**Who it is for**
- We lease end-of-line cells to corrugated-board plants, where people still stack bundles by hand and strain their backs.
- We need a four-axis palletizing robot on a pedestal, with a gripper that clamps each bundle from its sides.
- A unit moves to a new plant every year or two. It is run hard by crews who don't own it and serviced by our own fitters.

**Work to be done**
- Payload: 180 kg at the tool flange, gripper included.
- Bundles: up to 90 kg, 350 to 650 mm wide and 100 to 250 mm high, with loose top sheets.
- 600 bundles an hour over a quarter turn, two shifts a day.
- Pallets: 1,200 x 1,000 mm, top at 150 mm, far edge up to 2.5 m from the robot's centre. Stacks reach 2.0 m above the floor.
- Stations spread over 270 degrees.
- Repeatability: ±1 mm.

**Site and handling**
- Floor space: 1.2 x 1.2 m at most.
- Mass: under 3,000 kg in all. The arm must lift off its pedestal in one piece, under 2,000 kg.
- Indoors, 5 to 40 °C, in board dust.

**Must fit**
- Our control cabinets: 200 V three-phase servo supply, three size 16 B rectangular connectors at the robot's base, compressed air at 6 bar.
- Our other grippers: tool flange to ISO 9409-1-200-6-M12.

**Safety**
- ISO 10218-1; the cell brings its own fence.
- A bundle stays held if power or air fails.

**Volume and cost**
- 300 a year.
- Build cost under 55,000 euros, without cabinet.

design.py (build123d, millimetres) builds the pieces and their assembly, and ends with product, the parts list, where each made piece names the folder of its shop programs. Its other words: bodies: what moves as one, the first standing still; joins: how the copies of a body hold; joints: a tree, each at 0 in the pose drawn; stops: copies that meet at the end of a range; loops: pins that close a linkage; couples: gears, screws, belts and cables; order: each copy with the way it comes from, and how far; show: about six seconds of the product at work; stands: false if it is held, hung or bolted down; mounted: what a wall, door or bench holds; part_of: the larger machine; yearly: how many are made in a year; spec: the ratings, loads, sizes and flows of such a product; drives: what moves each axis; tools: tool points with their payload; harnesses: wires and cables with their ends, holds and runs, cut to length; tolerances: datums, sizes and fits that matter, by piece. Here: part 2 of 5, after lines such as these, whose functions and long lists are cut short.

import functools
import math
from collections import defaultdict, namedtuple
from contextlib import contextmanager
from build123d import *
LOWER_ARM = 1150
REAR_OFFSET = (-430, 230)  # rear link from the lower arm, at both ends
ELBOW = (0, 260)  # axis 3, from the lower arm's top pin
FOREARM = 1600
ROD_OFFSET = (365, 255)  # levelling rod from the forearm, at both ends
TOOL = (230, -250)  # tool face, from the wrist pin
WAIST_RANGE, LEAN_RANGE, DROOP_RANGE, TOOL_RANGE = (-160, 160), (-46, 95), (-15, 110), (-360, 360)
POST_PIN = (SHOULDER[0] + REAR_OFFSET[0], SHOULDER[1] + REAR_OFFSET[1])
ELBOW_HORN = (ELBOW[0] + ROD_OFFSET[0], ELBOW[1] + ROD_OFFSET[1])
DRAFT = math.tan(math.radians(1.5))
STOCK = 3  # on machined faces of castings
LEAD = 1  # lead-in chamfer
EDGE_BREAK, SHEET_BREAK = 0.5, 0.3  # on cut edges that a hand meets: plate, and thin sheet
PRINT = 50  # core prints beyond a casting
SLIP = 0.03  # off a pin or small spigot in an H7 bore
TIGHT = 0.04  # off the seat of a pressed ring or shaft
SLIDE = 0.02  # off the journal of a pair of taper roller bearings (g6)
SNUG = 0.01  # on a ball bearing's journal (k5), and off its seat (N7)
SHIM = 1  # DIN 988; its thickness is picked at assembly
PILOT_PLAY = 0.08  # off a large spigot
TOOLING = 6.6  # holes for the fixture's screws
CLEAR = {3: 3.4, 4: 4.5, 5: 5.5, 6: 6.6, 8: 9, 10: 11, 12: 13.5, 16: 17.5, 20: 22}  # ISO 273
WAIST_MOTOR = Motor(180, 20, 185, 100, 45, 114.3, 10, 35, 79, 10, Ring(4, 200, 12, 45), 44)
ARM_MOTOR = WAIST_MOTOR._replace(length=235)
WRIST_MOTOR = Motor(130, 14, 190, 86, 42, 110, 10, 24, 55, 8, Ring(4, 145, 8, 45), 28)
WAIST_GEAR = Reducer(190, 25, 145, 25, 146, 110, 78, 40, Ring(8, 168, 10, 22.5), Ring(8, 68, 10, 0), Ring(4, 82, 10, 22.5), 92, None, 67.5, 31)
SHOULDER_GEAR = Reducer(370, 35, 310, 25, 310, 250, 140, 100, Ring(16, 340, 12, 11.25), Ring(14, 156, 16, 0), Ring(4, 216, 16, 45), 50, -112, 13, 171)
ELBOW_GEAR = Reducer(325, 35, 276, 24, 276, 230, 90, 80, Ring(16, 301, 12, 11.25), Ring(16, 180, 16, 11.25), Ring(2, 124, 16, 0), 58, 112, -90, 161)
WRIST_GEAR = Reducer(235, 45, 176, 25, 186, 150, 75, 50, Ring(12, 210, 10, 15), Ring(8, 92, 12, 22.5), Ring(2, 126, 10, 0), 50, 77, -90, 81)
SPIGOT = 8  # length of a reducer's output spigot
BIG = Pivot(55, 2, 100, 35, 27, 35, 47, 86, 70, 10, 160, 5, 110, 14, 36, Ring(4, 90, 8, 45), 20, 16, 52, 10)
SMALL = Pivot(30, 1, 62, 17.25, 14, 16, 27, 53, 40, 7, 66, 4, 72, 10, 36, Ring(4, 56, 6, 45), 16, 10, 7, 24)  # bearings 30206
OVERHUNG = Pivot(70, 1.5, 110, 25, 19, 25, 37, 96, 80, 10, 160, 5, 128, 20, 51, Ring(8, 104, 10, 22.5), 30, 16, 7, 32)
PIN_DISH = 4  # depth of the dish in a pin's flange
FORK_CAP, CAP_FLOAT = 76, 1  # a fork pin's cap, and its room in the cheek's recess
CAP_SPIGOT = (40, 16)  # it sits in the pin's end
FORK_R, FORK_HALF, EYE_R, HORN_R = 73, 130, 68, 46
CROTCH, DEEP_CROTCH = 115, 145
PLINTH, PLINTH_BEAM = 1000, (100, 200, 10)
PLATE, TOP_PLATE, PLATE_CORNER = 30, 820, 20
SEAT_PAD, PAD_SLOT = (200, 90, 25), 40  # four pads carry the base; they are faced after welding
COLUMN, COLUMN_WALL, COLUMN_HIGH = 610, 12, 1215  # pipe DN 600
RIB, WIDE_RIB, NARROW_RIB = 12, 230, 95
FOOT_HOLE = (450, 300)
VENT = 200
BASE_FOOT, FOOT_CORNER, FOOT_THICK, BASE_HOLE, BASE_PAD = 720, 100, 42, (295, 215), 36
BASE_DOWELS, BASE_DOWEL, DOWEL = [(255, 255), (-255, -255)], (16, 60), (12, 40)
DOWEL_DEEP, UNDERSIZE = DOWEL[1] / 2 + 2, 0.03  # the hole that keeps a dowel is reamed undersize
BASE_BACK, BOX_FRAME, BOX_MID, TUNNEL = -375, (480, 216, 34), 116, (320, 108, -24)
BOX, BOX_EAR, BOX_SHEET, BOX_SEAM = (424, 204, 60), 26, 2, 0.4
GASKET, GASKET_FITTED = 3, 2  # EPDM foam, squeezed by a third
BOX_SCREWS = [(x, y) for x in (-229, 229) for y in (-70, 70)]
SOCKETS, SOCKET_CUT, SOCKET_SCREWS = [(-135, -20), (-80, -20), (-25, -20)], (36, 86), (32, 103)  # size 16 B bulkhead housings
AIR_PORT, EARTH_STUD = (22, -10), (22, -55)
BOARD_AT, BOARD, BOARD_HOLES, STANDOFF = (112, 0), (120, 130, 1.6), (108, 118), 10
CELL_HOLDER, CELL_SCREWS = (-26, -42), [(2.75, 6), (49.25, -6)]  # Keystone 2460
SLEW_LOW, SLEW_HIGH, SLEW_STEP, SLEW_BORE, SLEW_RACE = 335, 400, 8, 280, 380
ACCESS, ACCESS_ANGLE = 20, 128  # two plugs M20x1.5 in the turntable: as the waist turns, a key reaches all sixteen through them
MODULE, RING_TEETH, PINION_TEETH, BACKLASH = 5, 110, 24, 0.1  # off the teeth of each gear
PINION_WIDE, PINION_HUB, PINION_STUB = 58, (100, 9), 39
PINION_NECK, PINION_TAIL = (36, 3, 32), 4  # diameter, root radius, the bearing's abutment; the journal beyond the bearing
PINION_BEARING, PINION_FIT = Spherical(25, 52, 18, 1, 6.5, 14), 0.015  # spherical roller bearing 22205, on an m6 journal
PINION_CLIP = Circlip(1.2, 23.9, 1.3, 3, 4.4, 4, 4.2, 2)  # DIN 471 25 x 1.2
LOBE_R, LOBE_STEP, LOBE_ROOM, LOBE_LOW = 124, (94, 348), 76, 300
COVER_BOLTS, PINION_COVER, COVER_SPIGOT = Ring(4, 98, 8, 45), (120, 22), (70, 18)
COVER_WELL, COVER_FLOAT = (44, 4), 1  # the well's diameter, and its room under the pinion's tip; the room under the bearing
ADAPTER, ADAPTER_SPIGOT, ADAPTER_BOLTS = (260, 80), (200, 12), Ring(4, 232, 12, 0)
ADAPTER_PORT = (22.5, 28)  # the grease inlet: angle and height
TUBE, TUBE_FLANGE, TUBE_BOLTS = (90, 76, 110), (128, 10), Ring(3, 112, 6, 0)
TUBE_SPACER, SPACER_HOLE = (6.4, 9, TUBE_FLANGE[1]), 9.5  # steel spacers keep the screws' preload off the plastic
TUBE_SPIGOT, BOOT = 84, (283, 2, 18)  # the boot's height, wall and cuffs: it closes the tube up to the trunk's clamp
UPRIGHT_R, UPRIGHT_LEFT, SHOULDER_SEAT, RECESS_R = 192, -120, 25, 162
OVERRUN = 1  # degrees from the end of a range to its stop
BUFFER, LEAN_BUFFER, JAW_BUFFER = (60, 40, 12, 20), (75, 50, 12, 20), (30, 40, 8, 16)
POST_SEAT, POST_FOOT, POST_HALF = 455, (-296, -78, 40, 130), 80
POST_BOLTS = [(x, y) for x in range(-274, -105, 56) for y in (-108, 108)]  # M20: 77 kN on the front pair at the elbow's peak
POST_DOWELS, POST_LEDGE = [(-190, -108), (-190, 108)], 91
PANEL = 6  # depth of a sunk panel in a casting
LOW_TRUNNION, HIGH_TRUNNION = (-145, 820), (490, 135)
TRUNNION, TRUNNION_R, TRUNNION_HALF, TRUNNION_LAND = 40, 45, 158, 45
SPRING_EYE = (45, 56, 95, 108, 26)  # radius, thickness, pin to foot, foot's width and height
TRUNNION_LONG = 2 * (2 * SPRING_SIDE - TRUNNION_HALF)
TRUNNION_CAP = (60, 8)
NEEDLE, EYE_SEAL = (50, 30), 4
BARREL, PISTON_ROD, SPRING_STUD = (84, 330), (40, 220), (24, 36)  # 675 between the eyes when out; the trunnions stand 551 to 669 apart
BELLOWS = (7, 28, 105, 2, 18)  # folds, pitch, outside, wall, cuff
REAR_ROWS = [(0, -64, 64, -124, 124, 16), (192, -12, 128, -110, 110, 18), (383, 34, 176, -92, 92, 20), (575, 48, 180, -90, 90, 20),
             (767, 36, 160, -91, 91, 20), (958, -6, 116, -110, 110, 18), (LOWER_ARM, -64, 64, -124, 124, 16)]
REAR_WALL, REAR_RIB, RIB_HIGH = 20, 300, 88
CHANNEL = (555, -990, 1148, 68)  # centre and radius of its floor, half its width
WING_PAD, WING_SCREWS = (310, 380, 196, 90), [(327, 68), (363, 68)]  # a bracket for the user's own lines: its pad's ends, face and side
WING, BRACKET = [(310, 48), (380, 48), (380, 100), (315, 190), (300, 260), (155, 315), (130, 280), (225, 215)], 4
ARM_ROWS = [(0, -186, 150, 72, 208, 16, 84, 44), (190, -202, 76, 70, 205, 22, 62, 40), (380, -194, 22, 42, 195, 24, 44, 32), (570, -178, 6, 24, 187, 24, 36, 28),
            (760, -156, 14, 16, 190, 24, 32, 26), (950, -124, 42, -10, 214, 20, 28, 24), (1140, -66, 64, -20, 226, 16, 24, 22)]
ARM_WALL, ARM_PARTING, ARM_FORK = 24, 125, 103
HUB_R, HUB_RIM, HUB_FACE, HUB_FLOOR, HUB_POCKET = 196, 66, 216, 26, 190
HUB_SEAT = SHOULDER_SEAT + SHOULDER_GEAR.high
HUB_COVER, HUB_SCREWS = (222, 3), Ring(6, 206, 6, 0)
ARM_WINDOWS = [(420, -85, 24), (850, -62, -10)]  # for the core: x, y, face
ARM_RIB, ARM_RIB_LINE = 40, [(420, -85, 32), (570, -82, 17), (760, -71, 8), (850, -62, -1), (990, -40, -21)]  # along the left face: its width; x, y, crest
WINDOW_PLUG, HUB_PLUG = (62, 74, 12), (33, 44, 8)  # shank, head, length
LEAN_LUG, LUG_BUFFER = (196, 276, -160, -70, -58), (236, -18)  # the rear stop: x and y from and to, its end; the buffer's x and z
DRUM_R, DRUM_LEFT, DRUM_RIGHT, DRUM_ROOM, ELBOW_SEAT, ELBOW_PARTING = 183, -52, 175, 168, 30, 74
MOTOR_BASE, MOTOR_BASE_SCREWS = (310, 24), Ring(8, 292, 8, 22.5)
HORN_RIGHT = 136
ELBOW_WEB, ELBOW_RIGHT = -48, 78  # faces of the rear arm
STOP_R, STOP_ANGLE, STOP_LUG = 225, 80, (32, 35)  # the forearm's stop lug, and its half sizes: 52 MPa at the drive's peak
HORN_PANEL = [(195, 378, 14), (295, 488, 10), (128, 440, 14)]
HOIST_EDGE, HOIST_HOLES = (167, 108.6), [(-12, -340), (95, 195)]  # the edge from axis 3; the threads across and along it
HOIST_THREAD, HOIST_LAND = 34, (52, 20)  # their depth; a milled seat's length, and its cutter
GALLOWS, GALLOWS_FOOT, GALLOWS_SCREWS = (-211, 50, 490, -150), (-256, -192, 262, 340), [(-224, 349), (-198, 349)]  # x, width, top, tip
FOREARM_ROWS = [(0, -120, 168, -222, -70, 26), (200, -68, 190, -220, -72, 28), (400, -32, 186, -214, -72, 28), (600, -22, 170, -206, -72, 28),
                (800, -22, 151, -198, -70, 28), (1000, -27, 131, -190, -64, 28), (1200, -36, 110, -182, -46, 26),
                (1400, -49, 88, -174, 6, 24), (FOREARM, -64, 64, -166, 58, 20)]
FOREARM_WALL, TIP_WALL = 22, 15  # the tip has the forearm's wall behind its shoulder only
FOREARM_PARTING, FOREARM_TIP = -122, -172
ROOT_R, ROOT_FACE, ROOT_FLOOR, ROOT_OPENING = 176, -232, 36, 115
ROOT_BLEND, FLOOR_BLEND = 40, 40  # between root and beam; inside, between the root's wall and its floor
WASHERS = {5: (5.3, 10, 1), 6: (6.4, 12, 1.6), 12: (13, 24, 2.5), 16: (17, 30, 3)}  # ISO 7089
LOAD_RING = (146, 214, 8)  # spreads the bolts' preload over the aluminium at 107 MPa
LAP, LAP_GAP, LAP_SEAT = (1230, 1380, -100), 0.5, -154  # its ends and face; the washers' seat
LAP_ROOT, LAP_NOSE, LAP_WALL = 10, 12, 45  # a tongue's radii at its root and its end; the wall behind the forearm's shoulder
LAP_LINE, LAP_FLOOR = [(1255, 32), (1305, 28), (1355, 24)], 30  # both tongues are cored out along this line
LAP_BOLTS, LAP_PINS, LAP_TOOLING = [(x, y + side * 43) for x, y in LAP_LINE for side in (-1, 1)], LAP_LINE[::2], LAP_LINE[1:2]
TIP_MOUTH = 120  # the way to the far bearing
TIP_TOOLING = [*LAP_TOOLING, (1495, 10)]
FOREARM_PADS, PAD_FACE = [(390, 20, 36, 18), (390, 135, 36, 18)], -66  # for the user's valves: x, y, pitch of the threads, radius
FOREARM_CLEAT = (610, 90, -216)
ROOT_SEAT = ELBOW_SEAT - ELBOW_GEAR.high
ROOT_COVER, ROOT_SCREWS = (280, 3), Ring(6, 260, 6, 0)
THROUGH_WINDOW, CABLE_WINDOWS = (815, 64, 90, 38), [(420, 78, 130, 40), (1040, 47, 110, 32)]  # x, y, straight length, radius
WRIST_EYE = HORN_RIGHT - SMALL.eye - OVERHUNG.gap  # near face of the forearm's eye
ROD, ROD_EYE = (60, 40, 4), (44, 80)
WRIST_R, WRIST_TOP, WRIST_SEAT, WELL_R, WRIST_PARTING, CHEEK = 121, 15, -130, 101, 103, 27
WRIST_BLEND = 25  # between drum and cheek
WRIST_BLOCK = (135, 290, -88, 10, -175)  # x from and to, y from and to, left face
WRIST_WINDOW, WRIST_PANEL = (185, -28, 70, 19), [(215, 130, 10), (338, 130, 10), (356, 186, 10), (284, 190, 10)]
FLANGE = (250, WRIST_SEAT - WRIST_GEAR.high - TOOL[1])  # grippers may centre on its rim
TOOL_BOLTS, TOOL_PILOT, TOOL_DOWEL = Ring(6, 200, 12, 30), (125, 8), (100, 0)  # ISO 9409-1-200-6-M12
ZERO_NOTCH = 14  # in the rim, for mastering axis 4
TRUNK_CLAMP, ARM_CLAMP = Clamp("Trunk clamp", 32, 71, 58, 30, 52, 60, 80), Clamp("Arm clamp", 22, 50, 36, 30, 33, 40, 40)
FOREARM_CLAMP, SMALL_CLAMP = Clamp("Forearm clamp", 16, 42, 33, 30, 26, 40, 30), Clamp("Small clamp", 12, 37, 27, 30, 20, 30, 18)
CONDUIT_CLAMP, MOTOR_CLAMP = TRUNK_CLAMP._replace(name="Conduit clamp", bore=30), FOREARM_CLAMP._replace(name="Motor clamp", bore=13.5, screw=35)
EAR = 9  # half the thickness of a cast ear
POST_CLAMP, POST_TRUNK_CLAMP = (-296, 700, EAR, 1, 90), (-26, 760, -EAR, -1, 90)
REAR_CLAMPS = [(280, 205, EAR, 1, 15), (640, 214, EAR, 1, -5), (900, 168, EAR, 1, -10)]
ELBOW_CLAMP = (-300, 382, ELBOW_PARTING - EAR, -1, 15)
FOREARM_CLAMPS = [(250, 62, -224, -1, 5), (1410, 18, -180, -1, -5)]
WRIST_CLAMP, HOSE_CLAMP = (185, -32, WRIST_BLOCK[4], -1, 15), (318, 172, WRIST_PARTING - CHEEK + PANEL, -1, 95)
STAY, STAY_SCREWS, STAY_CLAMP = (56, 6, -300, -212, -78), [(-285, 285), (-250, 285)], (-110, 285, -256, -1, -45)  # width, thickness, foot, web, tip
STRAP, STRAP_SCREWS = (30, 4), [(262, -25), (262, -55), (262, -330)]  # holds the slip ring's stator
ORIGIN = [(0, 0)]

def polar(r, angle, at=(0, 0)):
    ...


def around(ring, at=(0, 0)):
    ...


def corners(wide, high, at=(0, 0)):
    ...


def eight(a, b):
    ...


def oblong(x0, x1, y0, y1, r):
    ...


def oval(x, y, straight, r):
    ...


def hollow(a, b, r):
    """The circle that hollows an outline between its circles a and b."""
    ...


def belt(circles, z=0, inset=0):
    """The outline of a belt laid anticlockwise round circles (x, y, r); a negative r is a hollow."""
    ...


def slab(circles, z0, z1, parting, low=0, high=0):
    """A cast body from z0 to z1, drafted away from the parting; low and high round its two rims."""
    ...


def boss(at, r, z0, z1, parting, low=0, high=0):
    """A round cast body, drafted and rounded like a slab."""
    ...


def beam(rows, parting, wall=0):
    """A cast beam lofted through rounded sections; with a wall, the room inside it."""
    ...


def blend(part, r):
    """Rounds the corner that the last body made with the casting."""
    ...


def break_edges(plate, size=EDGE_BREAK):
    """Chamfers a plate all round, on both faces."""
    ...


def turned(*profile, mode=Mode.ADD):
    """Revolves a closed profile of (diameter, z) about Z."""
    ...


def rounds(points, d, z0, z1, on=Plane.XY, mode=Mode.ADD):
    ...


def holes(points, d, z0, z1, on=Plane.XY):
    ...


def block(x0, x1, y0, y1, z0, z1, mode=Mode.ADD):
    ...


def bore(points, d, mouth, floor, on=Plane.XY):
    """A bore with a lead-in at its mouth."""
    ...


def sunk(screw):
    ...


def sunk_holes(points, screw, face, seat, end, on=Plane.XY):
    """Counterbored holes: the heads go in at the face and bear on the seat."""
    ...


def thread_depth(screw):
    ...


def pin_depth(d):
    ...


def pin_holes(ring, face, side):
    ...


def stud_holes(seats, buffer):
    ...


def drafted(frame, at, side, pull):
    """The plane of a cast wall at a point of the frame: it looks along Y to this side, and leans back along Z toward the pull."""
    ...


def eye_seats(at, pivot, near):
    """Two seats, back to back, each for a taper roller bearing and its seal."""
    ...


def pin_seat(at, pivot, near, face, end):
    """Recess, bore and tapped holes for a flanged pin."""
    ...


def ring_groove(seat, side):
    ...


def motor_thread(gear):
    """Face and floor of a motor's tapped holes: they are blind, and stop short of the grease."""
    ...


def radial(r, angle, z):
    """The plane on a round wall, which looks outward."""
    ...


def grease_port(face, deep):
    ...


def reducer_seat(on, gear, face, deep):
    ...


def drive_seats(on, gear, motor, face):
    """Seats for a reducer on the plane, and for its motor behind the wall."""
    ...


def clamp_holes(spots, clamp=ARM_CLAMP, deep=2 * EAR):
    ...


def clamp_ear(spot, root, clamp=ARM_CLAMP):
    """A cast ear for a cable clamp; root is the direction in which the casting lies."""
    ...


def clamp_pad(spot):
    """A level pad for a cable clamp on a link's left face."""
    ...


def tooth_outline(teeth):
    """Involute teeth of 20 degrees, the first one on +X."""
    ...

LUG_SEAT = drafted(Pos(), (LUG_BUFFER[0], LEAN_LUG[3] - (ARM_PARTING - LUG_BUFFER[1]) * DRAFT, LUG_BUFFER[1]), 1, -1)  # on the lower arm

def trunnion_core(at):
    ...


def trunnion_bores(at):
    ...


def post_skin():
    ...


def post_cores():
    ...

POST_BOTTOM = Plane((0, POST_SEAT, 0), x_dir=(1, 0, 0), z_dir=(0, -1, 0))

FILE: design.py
def make_rear_post():
    with BuildPart() as post:
        add(post_skin())
        add(post_cores(), mode=Mode.SUBTRACT)
        holes(ORIGIN, 1000, 0, 2 * STOCK + 1, POST_BOTTOM)
        top = POST_SEAT + POST_FOOT[2]
        for side in (-1, 1):
            block(*POST_FOOT[:2], top, top + 12, side * POST_LEDGE, side * POST_FOOT[3], Mode.SUBTRACT)
        holes(POST_BOLTS, CLEAR[20], 0, -POST_FOOT[2], POST_BOTTOM)
        holes(POST_DOWELS, DOWEL[0], 0, -DOWEL_DEEP, POST_BOTTOM)
        eye_seats(POST_PIN, BIG, POST_HALF)
        trunnion_bores(LOW_TRUNNION)
        clamp_holes([POST_CLAMP])
        clamp_holes([POST_TRUNK_CLAMP], TRUNK_CLAMP)
    return post.part


# ---- Lower arm
def fork_core(at, middle, parting, crotch=CROTCH):
    gap, end = BIG.eye / 2 + BIG.gap, FORK_HALF + PRINT
    with BuildPart() as core:
        add(boss(at, crotch, middle - gap, middle + gap, parting, 10, 10))
        add(boss(at, BIG.track / 2 - 1, middle - end, middle + end, parting))
    return core.part


CAP_RECESS = (FORK_CAP + 2 * CAP_FLOAT, BIG.cap + CAP_FLOAT)


def fork_bores(at, middle):
    face, (recess, deep) = middle - FORK_HALF, CAP_RECESS
    pin_seat(at, BIG, middle + BIG.eye / 2, middle + FORK_HALF, middle)
    bore([at], recess, face, face + deep)
    bore([at], BIG.track, face + deep, middle)


@functools.cache
def lower_arm_skin():
    with BuildPart() as hub:
        with BuildSketch(Plane.XZ.rotated((0, 0, 200))) as half:
            land = HUB_COVER[0] / 2 + 4
            Polygon((0, HUB_RIM), (HUB_R - 2, HUB_RIM), (HUB_R, ARM_PARTING), (HUB_R - 2, HUB_SEAT + 12), (land + 0.2, HUB_FACE - 2),
                    (land, HUB_FACE + STOCK), (0, HUB_FACE + STOCK), align=None)
            fillet(half.vertices().filter_by_position(Axis.Y, HUB_SEAT, HUB_SEAT + 20), 16)
            fillet(half.vertices().group_by(Axis.Y)[0].sort_by(Axis.X)[-1], 4)
        revolve(axis=Axis.Z)
    with BuildPart() as skin:
        add(hub.part)
        add(beam(ARM_ROWS, ARM_PARTING))
        add(beam([(x, y - ARM_RIB / 2, y + ARM_RIB / 2, crest, ARM_PARTING + 20, 8) for x, y, crest in ARM_RIB_LINE], ARM_PARTING))
        add([boss((LOWER_ARM, 0), FORK_R + 2, ARM_FORK - FORK_HALF, ARM_FORK + FORK_HALF, ARM_PARTING, 5, 5),
             slab(oblong(*LEAN_LUG[:4], 12), LEAN_LUG[4], ARM_PARTING - 10, ARM_PARTING, low=5),
             *(boss(at, WINDOW_PLUG[1] / 2 + 7, at[2], at[2] + 30, at[2] + 30, low=4) for at in ARM_WINDOWS)])
        add(boss((0, 0), HUB_POCKET / 2, HUB_SEAT + HUB_FLOOR + STOCK, HUB_FACE + 5, HUB_FACE + 5), mode=Mode.SUBTRACT)
    return skin.part


@functools.cache
def lower_arm_cores():
    with BuildPart() as room:
        add(beam(ARM_ROWS, ARM_PARTING, ARM_WALL))
        holes(ORIGIN, 2 * HUB_R - 12, 0, 300)
        holes([(LOWER_ARM, 0)], 2 * (CROTCH + ARM_WALL), -100, 300)
        add([boss(at, WINDOW_PLUG[0] / 2 + 1, at[2] - PRINT, at[2] + 60, at[2] + 60) for at in ARM_WINDOWS])
    with BuildPart() as cup:
        add(boss((0, 0), SHOULDER_GEAR.body / 2 + 8, HUB_RIM - PRINT, HUB_SEAT - STOCK, ARM_PARTING, high=8))
        add(boss((0, 0), SHOULDER_GEAR.spigot / 2 - 2, ARM_PARTING, HUB_FACE + PRINT, ARM_PARTING))
    return [room.part, cup.part, fork_core((LOWER_ARM, 0), ARM_FORK, ARM_PARTING)]


def make_lower_arm():
    gear, floor = SHOULDER_GEAR, HUB_SEAT + HUB_FLOOR
    with BuildPart() as arm:
        add(lower_arm_skin())
        add(lower_arm_cores(), mode=Mode.SUBTRACT)
        holes(ORIGIN, gear.output + 6, HUB_SEAT - STOCK, HUB_SEAT)
        holes(ORIGIN, HUB_POCKET - 6, floor, floor + STOCK)
        holes(ORIGIN, HUB_COVER[0] + 10, HUB_FACE, HUB_FACE + STOCK)
        bore(ORIGIN, gear.spigot, HUB_SEAT, floor)
        holes(around(gear.output_bolts), CLEAR[16], HUB_SEAT, floor)
        pin_holes(gear.pins, HUB_SEAT, 1)
        holes(around(HUB_SCREWS), 6, HUB_FACE, HUB_FACE - thread_depth(6))
        fork_bores((LOWER_ARM, 0), ARM_FORK)
        stud_holes([LUG_SEAT], LEAN_BUFFER)
    return arm.part


# ---- Rear link: a bowed channel, open to the front. Leaning back, the elbow's peak pulls it with 106 kN:
# 123 MPa in its front edges, where ductile iron endures 200 and yields at 320
WING_FACE = Plane((0, WING_PAD[2], 0), x_dir=(1, 0, 0), z_dir=(0, -1, -DRAFT))


@functools.cache
def rear_link_skin():
    with BuildPart() as skin:
        add(beam(REAR_ROWS, 0))
        add([*(boss((x, 0), FORK_R + 2, -FORK_HALF, FORK_HALF, 0, 5, 5) for x in (0, LOWER_ARM)),
             boss(HIGH_TRUNNION, TRUNNION_R + 7, -TRUNNION_HALF - STOCK, TRUNNION_HALF + STOCK, 0, 8, 8),
             slab(oblong(*WING_PAD[:2], WING_PAD[2] - 70, WING_PAD[2], 8), -EAR, WING_PAD[3], 0, 3, 3),
             *(clamp_ear(spot, spot[4] - 90) for spot in REAR_CLAMPS)])
    return skin.part


def rear_link_prints():
    with BuildPart() as channel:
        add(boss(CHANNEL, CHANNEL[2], -CHANNEL[3], CHANNEL[3], 0, 12, 12))
        add(slab(oblong(50, LOWER_ARM - 60, -95, 300, 10), -100, 100, 0), mode=Mode.INTERSECT)
    return [channel.part, fork_core((0, 0), 0, 0), fork_core((LOWER_ARM, 0), 0, 0, DEEP_CROTCH), trunnion_core(HIGH_TRUNNION)]


@functools.cache
def rear_link_core():
    channel, *others = rear_link_prints()
    with BuildPart() as ribs:
        rounds(ORIGIN, 2 * (CROTCH + REAR_WALL), -200, 200)
        rounds([(LOWER_ARM, 0)], 2 * (DEEP_CROTCH + REAR_WALL), -200, 200)
        block(REAR_RIB - 8, REAR_RIB + 8, -100, 300, -200, 200)
        holes([CHANNEL[:2]], 2 * (CHANNEL[2] - RIB_HIGH), -200, 200)
    with BuildPart() as core:
        add(channel)
        add(ribs.part, mode=Mode.SUBTRACT)
        add(others)
    return core.part


def make_rear_link():
    with BuildPart() as link:
        add(rear_link_skin())
        add(rear_link_core(), mode=Mode.SUBTRACT)
        for x in (0, LOWER_ARM):
            fork_bores((x, 0), 0)
        trunnion_bores(HIGH_TRUNNION)
        clamp_holes(REAR_CLAMPS)
        holes(WING_SCREWS, 8, -1, thread_depth(8), WING_FACE)
    return link.part


# ---- Elbow housing: the level link that carries the drive of axis 3
ELBOW_FACE = Plane((*ELBOW, ELBOW_SEAT), x_dir=(1, 0, 0), z_dir=(0, 0, -1))
MOTOR_BASE_SEAT = ELBOW_SEAT + ELBOW_GEAR.wall - MOTOR_BASE[1]
ELBOW_EYES = [((0, 0), BIG, ARM_FORK + BIG.eye / 2), (REAR_OFFSET, BIG, BIG.eye / 2), (ELBOW_HORN, SMALL, HORN_RIGHT)]
STOP_Z, STOP_BACK = DRUM_LEFT + 2 + BUFFER[0] / 2, STOP_LUG[1] + BUFFER[1]
STOP_FRAMES = [(Pos(*ELBOW) * Rot(0, 0, STOP_ANGLE - droop + side * OVERRUN), side) for droop, side in zip(DROOP_RANGE, (1, -1))]
ELBOW_STOPS = [drafted(frame, (STOP_R, side * STOP_BACK, STOP_Z), -side, -1) for frame, side in STOP_FRAMES]
HOIST_FACE = Plane(polar(*HOIST_EDGE, ELBOW), x_dir=(0, 0, 1), z_dir=polar(1, HOIST_EDGE[1]))
HOIST_SPANS = [(ELBOW_WEB, HOIST_HOLES[0][0] + HOIST_LAND[0] / 2), (HORN_RIGHT, HOIST_HOLES[1][0] - HOIST_LAND[0] / 2)]  # each seat is cut from its side


@functools.cache
def elbow_skin():
    mid, near = ELBOW_PARTING, ARM_FORK + BIG.eye / 2
    tail, chin, horn, drum = (*REAR_OFFSET, EYE_R - 6), (-60, 130, 30), (*ELBOW_HORN, HORN_R), (*ELBOW, DRUM_R - 12)
    face = STOP_BACK - (mid - STOP_Z) * DRAFT
    with BuildPart() as skin:
        add(boss(ELBOW, DRUM_R, DRUM_LEFT, DRUM_RIGHT, mid, 3, 8))
        add(slab([horn, drum, hollow(drum, horn, 330)], HORN_RIGHT - SMALL.eye + 1, HORN_RIGHT - 9, mid, high=12))
        blend(skin, 10)
        add(boss(ELBOW_HORN, HORN_R + 2, HORN_RIGHT - SMALL.eye, HORN_RIGHT, mid, 2, 4))
        add(slab([tail, hollow(tail, chin, 260), chin, drum], ELBOW_WEB, ELBOW_RIGHT, mid, 10, 3))
        blend(skin, 6)
        add(clamp_ear(ELBOW_CLAMP, ELBOW_CLAMP[4] - 90))
        add(boss(REAR_OFFSET, EYE_R + 2, -BIG.eye / 2, BIG.eye / 2, mid, 4, 3))
        blend(skin, 10)
        add(slab([(0, 0, EYE_R), (55, 150, 30), (-55, 150, 30)], near - BIG.eye, near, mid, 5, 5))
        blend(skin, 10)
        add([frame * slab(oblong(120, STOP_R + 38, *sorted((side * face, side * (face + 44))), 8), DRUM_LEFT + 2, mid + 2, mid, 2)
             for frame, side in STOP_FRAMES])
        add(slab(HORN_PANEL, HORN_RIGHT - 9 - 2 * PANEL, HORN_RIGHT, HORN_RIGHT, low=6), mode=Mode.SUBTRACT)
        add(boss(ELBOW, RECESS_R, MOTOR_BASE_SEAT + STOCK, near + 1, near + 1, low=2), mode=Mode.SUBTRACT)
        add(boss(ELBOW, DRUM_ROOM, DRUM_LEFT - 1, ELBOW_SEAT - STOCK, DRUM_LEFT - 1), mode=Mode.SUBTRACT)
    return skin.part


def elbow_cores():
    pocket = slab([(-318, 256, 36), (-218, 230, 18), (-218, 314, 22)], ELBOW_WEB + 26, ELBOW_PARTING + PRINT, ELBOW_PARTING, low=8)
    return [pocket, boss(ELBOW, ELBOW_GEAR.pilot / 2 - 2, 0, 110, ELBOW_PARTING),
            *(boss(at, pivot.core / 2 + 1, near - pivot.eye - PRINT, near + PRINT, ELBOW_PARTING) for at, pivot, near in ELBOW_EYES)]

def make_elbow_housing():
    with BuildPart() as housing:
        add(elbow_skin())
        add(elbow_cores(), mode=Mode.SUBTRACT)
        reducer_seat(ELBOW_FACE, ELBOW_GEAR, ELBOW_GEAR.flange + 3, MOTOR_BASE_SEAT - ELBOW_SEAT)
        holes([ELBOW], MOTOR_BASE[0] + 2, MOTOR_BASE_SEAT, MOTOR_BASE_SEAT + STOCK + 1)
        bore([ELBOW], ELBOW_GEAR.pilot, MOTOR_BASE_SEAT, ELBOW_SEAT)
        holes(around(MOTOR_BASE_SCREWS, ELBOW), 8, MOTOR_BASE_SEAT, MOTOR_BASE_SEAT - thread_depth(8))
        for at, pivot, near in ELBOW_EYES:
            eye_seats(at, pivot, near)
        holes(STAY_SCREWS, 8, ELBOW_WEB, ELBOW_PARTING)
        clamp_holes([ELBOW_CLAMP])
        holes(GALLOWS_SCREWS, 6, ELBOW_RIGHT, ELBOW_RIGHT - thread_depth(6))
        stud_holes(ELBOW_STOPS, BUFFER)
        for (_, along), (start, end) in zip(HOIST_HOLES, HOIST_SPANS):
            with BuildSketch(Plane(HOIST_FACE.from_local_coords((start, along, HOIST_LAND[1] / 2)), x_dir=HOIST_FACE.y_dir)):
                SlotCenterToCenter(*HOIST_LAND)
            extrude(amount=end - start, mode=Mode.SUBTRACT)
        holes(HOIST_HOLES, 20, 0, -HOIST_THREAD, HOIST_FACE)
    return housing.part


# ---- Forearm
PAD_HOLES = [at[:2] for pad in FOREARM_PADS for at in oval(*pad)]


def across_forearm(x0, x1, z0=-260, z1=100, parting=FOREARM_PARTING):
    return slab(oblong(x0, x1, -220, 260, 20), z0, z1, parting)


def forearm_length(x0, x1, wall=0):
    """The beam, or with a wall the room in it, between two stations."""
    with BuildPart() as length:
        add(beam(FOREARM_ROWS, FOREARM_PARTING, wall))
        add(across_forearm(x0, x1), mode=Mode.INTERSECT)
    return length.part


def lap_channel(z0, z1):
    first, middle, last = map(Vector, LAP_LINE)
    return slab([(at.X, at.Y, 23) for at in (3 * first - 2 * middle, 3 * last - 2 * middle)], z0, z1, LAP[2], 6, 6)


def lap_cut(shoulder, end, side):
    """Leaves a tongue from a shoulder to an end, with its face toward this side along Z."""
    face, clear = LAP[2], side * 150
    with BuildSketch(Plane.XZ) as waste:
        Polygon((shoulder, face + clear), (shoulder, face), (end, face), (end, face - clear), (end + clear, face - clear), (end + clear, face + clear), align=None)
        for x, r in ((shoulder, LAP_ROOT), (end, LAP_NOSE)):
            fillet(waste.vertices().sort_by_distance((x, face))[0], r)
    extrude(waste.sketch, amount=200, both=True, mode=Mode.SUBTRACT)


@functools.cache
def forearm_skin():
    mid, (start, end, face), (x, y, cleat) = FOREARM_PARTING, LAP, FOREARM_CLEAT
    out, half = (size + (STOP_Z - mid) * DRAFT for size in STOP_LUG)
    lug = slab(oblong(STOP_R - out, STOP_R + out, -half, half, 10), mid - 10, STOP_Z + BUFFER[0] / 2, mid, high=3)
    web = slab([(STOP_R + out - 9, 9 - half, 13), (STOP_R + out - 9, half - 9, 13), (90, 0, 75)], mid - 18, ROOT_SEAT - 16, mid, 4, 3)
    with BuildPart() as skin:
        add(boss((0, 0), ROOT_R, ROOT_FACE + 5, ROOT_SEAT - 4, mid, 24, 4))
        add(forearm_length(-ROOT_R, end + STOCK + 2))
        blend(skin, ROOT_BLEND)
        add(boss((0, 0), ROOT_COVER[0] / 2 + 4, ROOT_FACE, mid, mid))
        add(boss((0, 0), ELBOW_GEAR.output / 2 + 4, mid, ROOT_SEAT + STOCK, mid))
        add([Rot(0, 0, STOP_ANGLE) * part for part in (web, lug)])
        add([clamp_pad(FOREARM_CLAMPS[0]), slab([(x, y - 22, 12), (x, y + 22, 12)], cleat, cleat + 18, cleat + 18, 5),
             *(slab(oval(*pad), PAD_FACE - 14, PAD_FACE, PAD_FACE - 14, high=3) for pad in FOREARM_PADS)])
        add(across_forearm(start + STOCK, FOREARM, face + STOCK, 20, 20), mode=Mode.SUBTRACT)
    return skin.part


@functools.cache
def forearm_core():
    mid, out, under, lug = FOREARM_PARTING, ROOT_FACE - PRINT, FOREARM_TIP + 10, polar(STOP_R, STOP_ANGLE)
    floor = ROOT_SEAT - ROOT_FLOOR - STOCK  # the arm to the stop lug stays short of it, so the load ring bears all round
    with BuildPart() as room:
        add(forearm_length(ROOT_R - 64, LAP[0] - LAP_WALL, FOREARM_WALL))
        add([boss((0, 0), ROOT_R - FOREARM_WALL - 3, ROOT_FACE + 26, floor, floor - FLOOR_BLEND - 3, 10, FLOOR_BLEND),
             boss((0, 0), ROOT_OPENING, out, mid, mid), boss((0, 0), ELBOW_GEAR.spigot / 2 - 2, mid, ROOT_SEAT + PRINT, mid),
             slab(oval(*THROUGH_WINDOW), out, -20, mid), *(slab(oval(*window), out, mid - 5, mid - 5) for window in CABLE_WINDOWS)])
        add([lap_channel(under, LAP[2] - LAP_FLOOR), slab(oblong(LAP[1] + STOCK, LAP[1] + PRINT + 10, -15, 55, 4), under - 2, mid, mid),
             slab([(0, 0, 30), (*lug, 16)], mid - 2, floor - 1, mid, 5, 5), boss(lug, 13, mid + 10, STOP_Z + 10, mid, high=5)])
    return room.part


def make_forearm():
    gear, floor, (start, end, face) = ELBOW_GEAR, ROOT_SEAT - ROOT_FLOOR, LAP
    with BuildPart() as arm:
        add(forearm_skin())
        add(forearm_core(), mode=Mode.SUBTRACT)
        holes(ORIGIN, gear.output + 10, ROOT_SEAT, ROOT_SEAT + STOCK)
        holes(ORIGIN, LOAD_RING[1] + 2, floor, floor - STOCK)
        bore(ORIGIN, gear.spigot, ROOT_SEAT, floor)
        holes(around(gear.output_bolts), CLEAR[16], ROOT_SEAT, floor)
        pin_holes(gear.pins, ROOT_SEAT, -1)
        holes(around(ROOT_SCREWS), 6, ROOT_FACE, ROOT_FACE + thread_depth(6))
        holes(PAD_HOLES, 8, PAD_FACE, PAD_FACE - 30)
        clamp_holes(FOREARM_CLAMPS[:1], FOREARM_CLAMP, 30)
        lap_cut(start, end - LAP_GAP, 1)
        holes(LAP_BOLTS, CLEAR[16], face, LAP_SEAT)
        holes(LAP_BOLTS, WASHERS[16][1] + 2, LAP_SEAT, ROOT_FACE)
        holes(LAP_PINS, 16 - UNDERSIZE, face, face - pin_depth(16))
        holes(LAP_TOOLING, TOOLING, face, ROOT_FACE)
    return arm.part


@functools.cache
def forearm_tip_skin():
    with BuildPart() as skin:
        add(forearm_length(LAP[0] - STOCK - 2, FOREARM + FORK_R))
        add([boss((FOREARM, 0), FORK_R + 2, FOREARM_TIP, WRIST_EYE, FOREARM_PARTING, 5, 5), clamp_pad(FOREARM_CLAMPS[1])])
    return skin.part


@functools.cache
def forearm_tip_cores():
    """One core forms the lap and, through a neck, the room behind it; the other the eye."""
    mid, (start, end, face) = FOREARM_PARTING, LAP
    with BuildPart() as room:
        add(forearm_length(LAP_LINE[0][0], FOREARM - FORK_R, TIP_WALL))
        add(across_forearm(0, end + FOREARM_WALL) - lap_channel(face + LAP_FLOOR, 60), mode=Mode.SUBTRACT)
        add(slab(oblong(start - PRINT, end - STOCK, -90, 150, 12), FOREARM_TIP - 40, face - STOCK, mid, high=LAP_ROOT - STOCK))
        rounds([(LAP_PINS[1][1], mid - 10)], 44, end - 10, end + 2 * FOREARM_WALL, Plane.YZ)
    with BuildPart() as eye:
        add(boss((FOREARM, 0), OVERHUNG.core / 2 + 3, mid, WRIST_EYE + PRINT, mid))
        add(boss((FOREARM, 0), TIP_MOUTH / 2, FOREARM_TIP - PRINT, WRIST_EYE - OVERHUNG.eye, mid, high=2))
    return [room.part, eye.part]


def make_forearm_tip():
    start, end, face = LAP
    with BuildPart() as tip:
        add(forearm_tip_skin())
        add(forearm_tip_cores(), mode=Mode.SUBTRACT)
        lap_cut(end, start + LAP_GAP, -1)
        holes(LAP_BOLTS, 16, face, face + thread_depth(16))
        holes(LAP_PINS, 16, face, face + pin_depth(16))
        holes(TIP_TOOLING, TOOLING, ROOT_FACE, WRIST_EYE)
        eye_seats((FOREARM, 0), OVERHUNG, WRIST_EYE)
        clamp_holes(FOREARM_CLAMPS[1:], FOREARM_CLAMP, 30)
    return tip.part


def make_load_ring():
    inside, outside, thick = LOAD_RING
    with BuildPart() as ring:
        rounds(ORIGIN, outside, 0, thick)
        holes(ORIGIN, inside, 0, thick)
        holes(around(ELBOW_GEAR.output_bolts), CLEAR[16], 0, thick)
    return ring.part


# ---- Wrist housing
WRIST_FACE = Plane((TOOL[0], WRIST_SEAT, 0), x_dir=(0, 0, 1), z_dir=(0, -1, 0))


@functools.cache
def wrist_cheek():
    eye, horn, mid = (0, 0, FORK_R), (*ROD_OFFSET, HORN_R - 2), WRIST_PARTING
    with BuildPart() as cheek:
        add(slab([eye, (150, -58, 30), (262, -58, 30), horn, hollow(horn, eye, 480)], mid - CHEEK, mid + CHEEK, mid, 6, 10))
        add([boss(at, at[2] + 4, HORN_RIGHT - SMALL.eye, HORN_RIGHT, mid, 3, 4) for at in (eye, horn)])
        add(slab(WRIST_PANEL, mid - CHEEK - 1, mid - CHEEK + PANEL, mid - CHEEK - 1, high=4), mode=Mode.SUBTRACT)
    return cheek.part


@functools.cache
def wrist_casting():
    gear, top, (x0, x1, y0, y1, left) = WRIST_GEAR, WRIST_SEAT - WRIST_TOP, WRIST_BLOCK
    with BuildPart() as wrist:
        add(wrist_cheek())
        add(WRIST_FACE.location * boss((0, 0), WRIST_R, top, STOCK, -40, low=5))
        blend(wrist, WRIST_BLEND)
        add(slab(oblong(x0, x1, y0, y1, 12), left, -50, -50, low=5))
        blend(wrist, 10)
        add(WRIST_FACE.location * boss((0, 0), WELL_R, top - 12 - WRIST_BLEND, -gear.wall - STOCK, top - 12, 10, 4), mode=Mode.SUBTRACT)
        add(slab(oblong(x0 + 16, x1 - 16, y0 + 18, y1 + 30, 10), left + 18, -40, -40, low=5), mode=Mode.SUBTRACT)
        add(WRIST_FACE.location * boss((0, 0), gear.pilot / 2 - STOCK, STOCK - gear.deep, STOCK, STOCK), mode=Mode.SUBTRACT)
        holes(ORIGIN, WRIST_MOTOR.pilot - 2 * STOCK, 0, top, WRIST_FACE)
        add(slab(oval(*WRIST_WINDOW), 40, HORN_RIGHT + 1, HORN_RIGHT + 1), mode=Mode.SUBTRACT)
        holes(ORIGIN, OVERHUNG.track - 2 * STOCK, 0, HORN_RIGHT)
        holes([ROD_OFFSET], SMALL.core, 0, HORN_RIGHT)
    return wrist.part


def make_wrist_housing():
    with BuildPart() as wrist:
        add(wrist_casting())
        drive_seats(WRIST_FACE, WRIST_GEAR, WRIST_MOTOR, 2 * WRIST_R + 2)
        pin_seat((0, 0), OVERHUNG, WRIST_EYE, HORN_RIGHT, WRIST_EYE)
        eye_seats(ROD_OFFSET, SMALL, HORN_RIGHT)
        clamp_holes([WRIST_CLAMP], FOREARM_CLAMP)
        clamp_holes([HOSE_CLAMP], CONDUIT_CLAMP, 2 * CHEEK)
        holes(STRAP_SCREWS[:2], 6, WRIST_BLOCK[4], WRIST_BLOCK[4] + 18)
    return wrist.part


# ---- Pedestal
def make_plinth_beam():
    wide, high, wall = PLINTH_BEAM
    with BuildPart() as tube:
        with BuildSketch(Plane.YZ):
            RectangleRounded(wide, high, 1.5 * wall)
            RectangleRounded(wide - 2 * wall, high - 2 * wall, wall / 2, mode=Mode.SUBTRACT)
        extrude(amount=PLINTH / 2, both=True)
        with BuildSketch():
            Trapezoid(PLINTH, wide, 45)
        extrude(amount=high, both=True, mode=Mode.INTERSECT)
        holes([(-FOOT_HOLE[1], 0), (FOOT_HOLE[1], 0)], CLEAR[20], -high, high)
    return tube.part


def make_foot_plate():
    with BuildPart() as plate:
        with BuildSketch():
            RectangleRounded(PLINTH, PLINTH, PLATE_CORNER)
        extrude(amount=PLATE)
        break_edges(plate)
        holes(ORIGIN, VENT, 0, PLATE)
        holes(eight(*FOOT_HOLE), CLEAR[20], 0, PLATE)
    return plate.part


def make_column():
    with BuildPart() as column:
        rounds(ORIGIN, COLUMN, 0, COLUMN_HIGH)
        holes(ORIGIN, COLUMN - 2 * COLUMN_WALL, 0, COLUMN_HIGH)
    return column.part


def rib(wide):
    snipe = 20  # clears the column's weld
    with BuildPart() as plate:
        with BuildSketch():
            Polygon((snipe, 0), (COLUMN_HIGH - snipe, 0), (COLUMN_HIGH, snipe), (COLUMN_HIGH, wide), (0, wide), (0, snipe), align=None)
        extrude(amount=RIB)
        chamfer(plate.edges().filter_by(Axis.X).group_by(Axis.Y)[-1], EDGE_BREAK)
    return plate.part


def make_wide_rib():
    return rib(WIDE_RIB)


def make_narrow_rib():
    return rib(NARROW_RIB)


PAD_PLACES = [Rot(0, 0, 90 * k) * Pos(BASE_DOWELS[0]) * Rot(0, 0, -45) for k in range(4)]
PAD_PITCH = math.dist(BASE_HOLE, BASE_HOLE[::-1])
PAD_BOLTS = [(-PAD_PITCH / 2, 0), (PAD_PITCH / 2, 0)]


def make_top_plate():
    with BuildPart() as plate:
        with BuildSketch():
            RectangleRounded(TOP_PLATE, TOP_PLATE, PLATE_CORNER)
        extrude(amount=PLATE)
        break_edges(plate)
        with BuildSketch():
            with Locations(*PAD_PLACES):
                SlotCenterToCenter(PAD_PITCH, PAD_SLOT)  # room for tap and reamer
        extrude(amount=PLATE, mode=Mode.SUBTRACT)
    return plate.part


def make_seat_pad():
    long, wide, thick = SEAT_PAD
    with BuildPart() as pad:
        with BuildSketch():
            RectangleRounded(long, wide, 15)
        extrude(amount=thick)
        holes(PAD_BOLTS, 20, 0, thick)
        holes(ORIGIN, BASE_DOWEL[0] - UNDERSIZE, 0, thick)
    return pad.part


# ---- Connector box
def folded(points, thick, wide, on):
    """A strip along a centre line, bent at an inside radius of its thickness and a half."""
    with BuildSketch(on) as edge:
        with BuildLine():
            FilletPolyline(*points, radius=2 * thick)
        trace(line_width=thick)
    extrude(edge.sketch, amount=wide / 2, both=True)


def box_cutouts():
    with BuildSketch() as cutouts:
        with Locations(*SOCKETS):
            RectangleRounded(*SOCKET_CUT, 2)
            with GridLocations(*SOCKET_SCREWS, 2, 2):
                Circle(CLEAR[4] / 2)
        with Locations(AIR_PORT):
            Circle(7.25)
        with Locations(EARTH_STUD):
            Circle(CLEAR[8] / 2)
        with Locations(*corners(*BOARD_HOLES, BOARD_AT)):
            Circle(2.1)
    return cutouts.sketch


BOX_WINGS = (3 * BOX_SHEET, BOX[2] - 3 * BOX_SHEET)  # between these heights the walls meet at the corners


def make_connector_box():
    t, (wide, high, deep) = BOX_SHEET, BOX
    x, y, z = (wide - t) / 2, (high - t) / 2, deep - t / 2
    with BuildPart() as box:
        folded([(-wide / 2 - BOX_EAR, t / 2), (-x, t / 2), (-x, z), (x, z), (x, t / 2), (wide / 2 + BOX_EAR, t / 2)], t, high - 6 * t, Plane.XZ)
        folded([(-y, 0), (-y, z), (y, z), (y, 0)], t, wide - 6 * t, Plane.YZ)
        near_x, near_y = wide / 2 - t - BOX_SEAM, high / 2 - t - BOX_SEAM
        for side in (-1, 1):  # the corner seams are filled with sealer before painting
            block(side * wide / 2, side * (wide / 2 - t), -near_y, near_y, *BOX_WINGS)
            block(-near_x, near_x, side * high / 2, side * (high / 2 - t), 0, BOX_WINGS[1])
        extrude(box_cutouts(), amount=deep, mode=Mode.SUBTRACT)
        holes(BOX_SCREWS, CLEAR[6], 0, t)
    return box.part


def make_box_gasket():
    with BuildPart() as gasket:
        with BuildSketch():
            RectangleRounded(*BOX_FRAME[:2], 10)
            RectangleRounded(BOX[0] - 20, BOX[1] - 20, 6, mode=Mode.SUBTRACT)
        extrude(amount=GASKET)
        holes(BOX_SCREWS, CLEAR[6], 0, GASKET)
    return gasket.part


def make_encoder_board():
    with BuildPart() as board:
        with BuildSketch():
            Rectangle(*BOARD[:2])
        extrude(amount=BOARD[2])
        holes(corners(*BOARD_HOLES), 3.2, 0, BOARD[2])
        holes(CELL_SCREWS, 2.65, 0, BOARD[2], Plane(CELL_HOLDER))
    return board.part


# ---- Waist drive
PINION_END = PINION_HUB[1] + PINION_WIDE
PINION_TIP = PINION_END + PINION_STUB
PINION_JOURNAL = PINION_BEARING.bore + PINION_FIT
PINION_GROOVE = (PINION_TIP - PINION_TAIL, PINION_TIP - PINION_TAIL + PINION_CLIP.slot)
PINION_SHOULDER = PINION_GROOVE[0] - PINION_BEARING.wide


def pinion_profile(tip):
    (hub, step), end = PINION_HUB, PINION_TIP
    seat, journal, (neck, _, abutment) = WAIST_GEAR.spigot, PINION_JOURNAL, PINION_NECK
    return [(0, SPIGOT + 2), (seat, SPIGOT + 2), (seat, LEAD), (seat + 2, 0), (hub - 2, 0), (hub, LEAD), (hub, step), (tip, step), (tip, PINION_END),
            (neck, PINION_END), (neck, PINION_SHOULDER - (neck - abutment) / 2), (abutment, PINION_SHOULDER), (journal, PINION_SHOULDER),
            (journal, end - LEAD), (journal - 2, end), (0, end)]


def make_waist_pinion():
    with BuildPart() as pinion:
        with BuildSketch(Plane.XY.offset(PINION_HUB[1])):
            add(tooth_outline(PINION_TEETH))
            Circle(PINION_HUB[0] / 2 - 5, mode=Mode.SUBTRACT)
        extrude(amount=PINION_WIDE)
        turned(*pinion_profile(PINION_HUB[0] + 2))
        for z, radius in ((PINION_END, PINION_NECK[1]), (PINION_SHOULDER, PINION_BEARING.corner)):
            fillet(pinion.edges().filter_by(GeomType.CIRCLE).sort_by_distance((0, 0, z))[0], radius)
        (near, far), groove = PINION_GROOVE, PINION_CLIP.groove
        turned((groove, near), (PINION_JOURNAL, near), (PINION_JOURNAL, far), (groove, far), mode=Mode.SUBTRACT)
        sunk_holes(around(WAIST_GEAR.output_bolts), 10, PINION_END, PINION_END - 12, 0)
        pin_holes(WAIST_GEAR.pins, 0, 1)
        grease_port(Plane.XY.offset(PINION_TIP), PINION_TIP)  # drains the reducer, over the plug of the cover
    return pinion.part


def adapter_profile():
    (d, high), (spigot, step), gear, motor = ADAPTER, ADAPTER_SPIGOT, WAIST_GEAR, WAIST_MOTOR.pilot
    spigot -= PILOT_PLAY
    return [(motor, gear.deep - step), (gear.pilot, gear.deep - step), (gear.pilot, LEAD - step), (gear.pilot + 2, -step), (spigot - 2, -step),
            (spigot, LEAD - step), (spigot, 0), (d - 2, 0), (d, LEAD), (d, high - 3), (d - 6, high), (motor + 2, high), (motor, high - LEAD)]


PORT_FACE, PORT_DEEP = radial(ADAPTER[0] / 2, *ADAPTER_PORT), (ADAPTER[0] - WAIST_MOTOR.pilot) / 2 + 1


def make_motor_adapter():
    with BuildPart() as adapter:
        turned(*adapter_profile())
        ring_groove(ADAPTER_SPIGOT[0], -1)
        holes(around(WAIST_GEAR.case_bolts), 10, -ADAPTER_SPIGOT[1], thread_depth(10) - ADAPTER_SPIGOT[1])
        holes(around(WAIST_MOTOR.bolts), 12, ADAPTER[1], ADAPTER[1] - thread_depth(12))
        sunk_holes(around(ADAPTER_BOLTS), 12, ADAPTER[1], ADAPTER[1] - 20, 0)
        grease_port(PORT_FACE, PORT_DEEP)
    return adapter.part


COVER_SHOULDER = SLEW_HIGH - LOBE_LOW - PINION_GROOVE[0] - COVER_FLOAT
COVER_FLOOR = SLEW_HIGH - LOBE_LOW - PINION_TIP - COVER_WELL[1]


def pinion_cover_profile():
    (d, thick), (spigot, step) = PINION_COVER, COVER_SPIGOT
    spigot, seat = spigot - SLIP, PINION_BEARING.outside + SNUG  # bearing 22205: its outer ring floats in H7, as the reducer places the pinion
    return [(ACCESS, -thick), (d - 8, -thick), (d, 4 - thick), (d, 0), (spigot, 0), (spigot, step - LEAD), (spigot - 2, step), (seat + 2, step), (seat, step - LEAD),
            (seat, COVER_SHOULDER), (COVER_WELL[0], COVER_SHOULDER), (COVER_WELL[0], COVER_FLOOR), (ACCESS, COVER_FLOOR)]


def make_pinion_cover():
    with BuildPart() as cover:
        turned(*pinion_cover_profile())
        ring_groove(COVER_SPIGOT[0], 1)
        holes(around(COVER_BOLTS), CLEAR[8], 0, -PINION_COVER[1])
    return cover.part


def cable_tube_profile():
    (outside, inside, long), (flange, thick), top = TUBE, TUBE_FLANGE, TUBE_FLANGE[1] + BOOT[2]
    return [(inside, 2 - long), (inside + 4, -long), (outside - 2, -long), (outside, LEAD - long), (outside, 0), (flange, 0), (flange, thick - LEAD),
            (flange - 2, thick), (TUBE_SPIGOT, thick), (TUBE_SPIGOT, top - LEAD), (TUBE_SPIGOT - 2, top), (inside + 3, top), (inside, top - 4)]


def make_cable_tube():
    with BuildPart() as tube:
        turned(*cable_tube_profile())
        holes(around(TUBE_BOLTS), SPACER_HOLE, 0, TUBE_FLANGE[1])
    return tube.part


TRUNK_AT = Vector(POST_TRUNK_CLAMP[0], EAR + TRUNK_CLAMP.high / 2)  # where the harness leaves the boot


def boot_form(wall=0):
    """The room in the boot, or with a wall its outside."""
    high, _, cuff = BOOT
    with BuildPart() as form:
        for x, d, levels in ((0, TUBE_SPIGOT - 1, (0, cuff)), (TRUNK_AT.length, TRUNK_CLAMP.bore, (high - cuff, high))):
            for z in levels:
                with BuildSketch(Plane((x, 0, z))):
                    Circle(d / 2 + wall)
        loft(ruled=True)
    return form.part


def make_cable_boot():
    with BuildPart() as boot:
        add(boot_form(BOOT[1]))
        add(boot_form(), mode=Mode.SUBTRACT)
    return boot.part


# ---- Elbow drive
MOTOR_BASE_SPIGOT = ELBOW_GEAR.wall - ELBOW_GEAR.deep - MOTOR_BASE[1]
MOTOR_BASE_GEAR = Plane((0, 0, MOTOR_BASE[1] - ELBOW_GEAR.wall), x_dir=(1, 0, 0), z_dir=(0, 0, -1))  # the reducer's seat


def motor_base_profile():
    (d, thick), spigot, step, motor = MOTOR_BASE, ELBOW_GEAR.pilot - PILOT_PLAY, MOTOR_BASE_SPIGOT, ARM_MOTOR.pilot
    return [(motor, -step), (spigot - 2, -step), (spigot, LEAD - step), (spigot, 0), (d, 0), (d, thick - 2), (d - 4, thick), (motor + 2, thick),
            (motor, thick - LEAD)]


def make_motor_base():
    with BuildPart() as base:
        turned(*motor_base_profile())
        ring_groove(ELBOW_GEAR.pilot, -1)
        holes(around(MOTOR_BASE_SCREWS), CLEAR[8], 0, MOTOR_BASE[1])
        holes(around(ARM_MOTOR.bolts), 12, *motor_thread(ELBOW_GEAR), MOTOR_BASE_GEAR)
        holes([(0, ELBOW_GEAR.inlet)], 10, -ELBOW_GEAR.wall, -ELBOW_GEAR.deep, MOTOR_BASE_GEAR)
    return base.part


# ---- Pivots: the pin's shoulder and the cap hold a pair of taper roller bearings, and are the tracks of their seals.
# The bolt draws the cap onto a shim on the pin's end, which sets the bearings' preload. The load stands still on the cones,
# so both slide on the pin; the thread in its flange takes a puller. In a fork the pin runs through both cheeks:
# a sleeve on its journal fills the far one, and the cap presses the cone through it.
def pin_levels(pivot):
    """The pin's shoulder, the far cone's back, the pin's end and the shim's seat, from the flange's seat."""
    inset = pivot.depth - pivot.width
    back = inset - pivot.reach - pivot.eye
    end = back - pivot.tail + SHIM
    return -pivot.reach - inset, back, end, end + CAP_SPIGOT[1] * (pivot is BIG)


def pin_profile(pivot):
    (shoulder, _, end, seat), track, journal, socket = pin_levels(pivot), pivot.track - SLIP, pivot.journal - SLIDE, CAP_SPIGOT[0]
    mouth = [(socket, seat), (socket, end + LEAD), (socket + 2, end)] if seat > end else []
    return [(0, seat), *mouth, (journal - 2, end), (journal, end + LEAD), (journal, shoulder), (track - 2, shoulder), (track, shoulder + 1.5),
            (track, 0), (pivot.flange, 0), (pivot.flange, pivot.rim - LEAD), (pivot.flange - 2, pivot.rim), (0, pivot.rim)]


def pin(pivot):
    (shoulder, _, _, seat), dish = pin_levels(pivot), pivot.rim - PIN_DISH
    with BuildPart() as part:
        turned(*pin_profile(pivot))
        fillet(part.edges().filter_by(GeomType.CIRCLE).sort_by_distance((0, 0, shoulder))[0], pivot.root)
        holes(ORIGIN, pivot.bolt, seat, seat + thread_depth(pivot.bolt))
        holes(ORIGIN, pivot.journal, pivot.rim, dish)
        holes(ORIGIN, pivot.bolt, dish, dish - thread_depth(pivot.bolt))
        sunk_holes(around(pivot.bolts), pivot.bolts.screw, pivot.rim, pivot.rim - pivot.bolts.screw, 0)
    return part.part


def cap_profile(pivot):
    track, socket, seat = pivot.track - SLIP, pivot.journal + 0.1, pivot.cap - pivot.bolt
    return [(CLEAR[pivot.bolt], pivot.tail), (socket, pivot.tail), (socket, 0.5), (socket + 1, 0), (track - 2, 0), (track, 1.5), (track, pivot.cap - LEAD),
            (track - 2, pivot.cap), (sunk(pivot.bolt), pivot.cap), (sunk(pivot.bolt), seat), (CLEAR[pivot.bolt], seat)]


def fork_cap_profile():
    spigot, long, seat = CAP_SPIGOT[0] - 0.1, CAP_SPIGOT[1], BIG.cap - BIG.bolt
    return [(CLEAR[BIG.bolt], -long), (spigot - 2, -long), (spigot, LEAD - long), (spigot, 0), (FORK_CAP, 0), (FORK_CAP, BIG.cap - LEAD),
            (FORK_CAP - 2, BIG.cap), (sunk(BIG.bolt), BIG.cap), (sunk(BIG.bolt), seat), (CLEAR[BIG.bolt], seat)]


def sleeve_profile():
    inside, track, long = BIG.journal, BIG.track - SLIP, BIG.tail
    return [(inside, LEAD), (inside + 2, 0), (track - 2, 0), (track, 1.5), (track, long - LEAD), (track - 2, long), (inside + 2, long), (inside, long - LEAD)]


def revolved(profile):
    with BuildPart() as part:
        turned(*profile)
    return part.part


def make_link_pin():
    return pin(BIG)


def make_wrist_pin():
    return pin(OVERHUNG)


def make_link_sleeve():
    return revolved(sleeve_profile())


def make_link_pin_cap():
    return revolved(fork_cap_profile())


def make_wrist_pin_cap():
    return revolved(cap_profile(OVERHUNG))

def make_rod_pin():
    return pin(SMALL)


def make_rod_pin_cap():
    return revolved(cap_profile(SMALL))


def round_cover(d, thick, ring, opening=0):
    with BuildPart() as cover:
        rounds(ORIGIN, d, 0, thick)
        holes(around(ring), CLEAR[ring.screw], 0, thick)
        if opening:
            holes(ORIGIN, opening, 0, thick)
    return cover.part


def make_hub_cover():
    return round_cover(*HUB_COVER, HUB_SCREWS, HUB_PLUG[0] - 1)


def make_root_cover():
    return round_cover(*ROOT_COVER, ROOT_SCREWS, HUB_PLUG[0] - 1)  # the way to the grease outlet


# ---- Levelling rod
def make_rod_tube():
    wide, thick, wall = ROD
    with BuildPart() as tube:
        with BuildSketch(Plane.YZ):
            RectangleRounded(wide, thick, 2 * wall)
            RectangleRounded(wide - 2 * wall, thick - 2 * wall, wall, mode=Mode.SUBTRACT)
        extrude(amount=FOREARM - 2 * ROD_EYE[1])
    return tube.part


def rod_eye_outline():
    r, long = ROD_EYE
    with BuildSketch() as outline:
        Circle(r)
        Rectangle(long, ROD[0], align=(Align.MIN, Align.CENTER))
        fillet(outline.vertices().filter_by_position(Axis.X, 1, r - 1), 30)
    return outline.sketch


def make_rod_eye():
    with BuildPart() as eye:
        extrude(Pos(0, 0, SMALL.gap) * rod_eye_outline(), amount=ROD[1])
        pin_seat((0, 0), SMALL, 0, SMALL.gap + ROD[1], 0)
    return eye.part


# ---- Gas spring mountings
def make_trunnion():
    """Hardened shafting, ground to h6 as sold: the needles run on it."""
    with BuildPart() as shaft:
        Cylinder(TRUNNION / 2, TRUNNION_LONG)
        for side in (-1, 1):
            holes(ORIGIN, 12, side * TRUNNION_LONG / 2, side * (TRUNNION_LONG / 2 - thread_depth(12)))
        chamfer(shaft.edges().filter_by(GeomType.CIRCLE).group_by(SortBy.RADIUS)[-1], LEAD)
    return shaft.part


def trunnion_cap_profile():
    d, thick = TRUNNION_CAP
    return [(CLEAR[12], 0), (d - 1, 0), (d, 0.5), (d, thick - 2), (d - 4, thick), (CLEAR[12], thick)]


def make_trunnion_cap():
    return revolved(trunnion_cap_profile())


def spring_eye_skin():
    r, thick, long, wide, high = SPRING_EYE
    half = thick / 2 + STOCK
    with BuildPart() as skin:
        add(slab([(0, 0, r), (long - 14, 8 - r, 8), (long - 14, r - 8, 8)], -half, half, 0))
        add(slab(oblong(long - high, long + STOCK, -wide / 2, wide / 2, 3), -half, half, 0))
    return skin.part


NEEDLE_FLOOR, EYE_SEAL_FLOOR = -NEEDLE[1] / 2, LEAD + EYE_SEAL - SPRING_EYE[1] / 2
EYE_NIPPLE = Plane((-SPRING_EYE[0], 0, 0), z_dir=(-1, 0, 0))  # over the groove and oil hole of the bearing


def make_spring_eye():
    r, thick, long, wide, _ = SPRING_EYE
    with BuildPart() as eye:
        add(spring_eye_skin())
        block(-2 * r, long, -wide, wide, -thick / 2, thick / 2, Mode.INTERSECT)
        bore(ORIGIN, NEEDLE[0] - TIGHT, thick / 2, NEEDLE_FLOOR)
        bore(ORIGIN, NEEDLE[0], -thick / 2, EYE_SEAL_FLOOR)
        holes(ORIGIN, TRUNNION + 2, 0, -thick)
        holes(ORIGIN, 10, 0, -r, EYE_NIPPLE)
        holes(ORIGIN, SPRING_STUD[0], long, long - SPRING_STUD[1] - 5, Plane.YZ)
    return eye.part


def bellows_line(out=0):
    """The bellows' inside, or with out its outside, as (diameter, z)."""
    folds, pitch, wide, wall, cuff = BELLOWS
    points = [(BARREL[0] - 1, 0), (BARREL[0] - 1, cuff)]
    for k in range(folds):
        points += [(wide - 2 * wall, cuff + (k + 0.4) * pitch), (wide - 2 * wall, cuff + (k + 0.6) * pitch), (BARREL[0] + 1, cuff + (k + 1) * pitch)]
    return [(d + 2 * out, z) for d, z in [*points, (BARREL[0] + 1, 2 * cuff + folds * pitch)]]


def make_bellows():
    return revolved(bellows_line(BELLOWS[3]) + bellows_line()[::-1])


# ---- Cable brackets
def make_cable_stay():
    wide, t, foot, web, tip = STAY
    near, far = ELBOW_WEB - t / 2, STAY_CLAMP[2] + t / 2
    with BuildPart() as stay:
        folded([(foot, near), (web, near), (web, far), (tip, far)], t, wide, Plane.XZ.offset(-STAY_CLAMP[1]))
        holes(STAY_SCREWS, CLEAR[8], ELBOW_WEB, ELBOW_WEB - t)
        clamp_holes([STAY_CLAMP], FOREARM_CLAMP)
    return stay.part


def make_link_bracket():
    with BuildPart() as wing:
        with BuildSketch() as outline:
            Polygon(*WING, align=None)
            fillet(outline.vertices(), 8)
        extrude(amount=BRACKET)
        break_edges(wing)
        holes(WING_SCREWS, CLEAR[8], 0, BRACKET)
    return wing.part


def gallows_foot():
    with BuildSketch() as foot:
        add(Face(belt(oblong(*GALLOWS_FOOT, 4))))
    return foot.sketch


def make_elbow_bracket():
    (x, wide, top, tip), t = GALLOWS, BRACKET
    with BuildPart() as bracket:
        folded([(GALLOWS_FOOT[3] - 4, t / 2), (top, t / 2), (top, tip - ELBOW_RIGHT)], t, wide, Plane.YZ.offset(x))
        extrude(gallows_foot(), amount=t)
        holes(GALLOWS_SCREWS, CLEAR[6], 0, t)
    return bracket.part


def make_torque_strap():
    with BuildPart() as strap:
        with BuildSketch():
            SlotArc(Edge.make_line(STRAP_SCREWS[0], STRAP_SCREWS[-1]), STRAP[0])
        extrude(amount=STRAP[1], dir=(0, 0, 1))
        break_edges(strap)
        holes(STRAP_SCREWS, CLEAR[6], 0, STRAP[1])
    return strap.part


# ---- Tool flange and gripper
def tool_flange_profile():
    (d, thick), (pilot, deep), spigot = FLANGE, TOOL_PILOT, WRIST_GEAR.spigot
    return [(spigot, deep), (pilot, deep), (pilot, LEAD), (pilot + 2, 0), (d - 2, 0), (d, LEAD), (d, 26), (d - 8, 30), (WRIST_GEAR.body - 10, 30),
            (WRIST_GEAR.body - 10, thick - LEAD), (WRIST_GEAR.body - 12, thick), (spigot + 2, thick), (spigot, thick - LEAD)]


FLANGE_BOLT_SEAT, FLANGE_PINS, NOTCH_AT = TOOL_PILOT[1] + 14, WRIST_GEAR.pins._replace(start=-90), polar(FLANGE[0] / 2, 120)


def make_tool_flange():
    with BuildPart() as flange:
        turned(*tool_flange_profile())
        sunk_holes(around(WRIST_GEAR.output_bolts), 12, 0, FLANGE_BOLT_SEAT, FLANGE[1])
        holes(around(TOOL_BOLTS), 12, 0, FLANGE[1])
        holes([TOOL_DOWEL], DOWEL[0] - UNDERSIZE, 0, FLANGE[1])
        pin_holes(FLANGE_PINS, FLANGE[1], -1)
        holes([NOTCH_AT], ZERO_NOTCH, 0, FLANGE[1])
    return flange.part
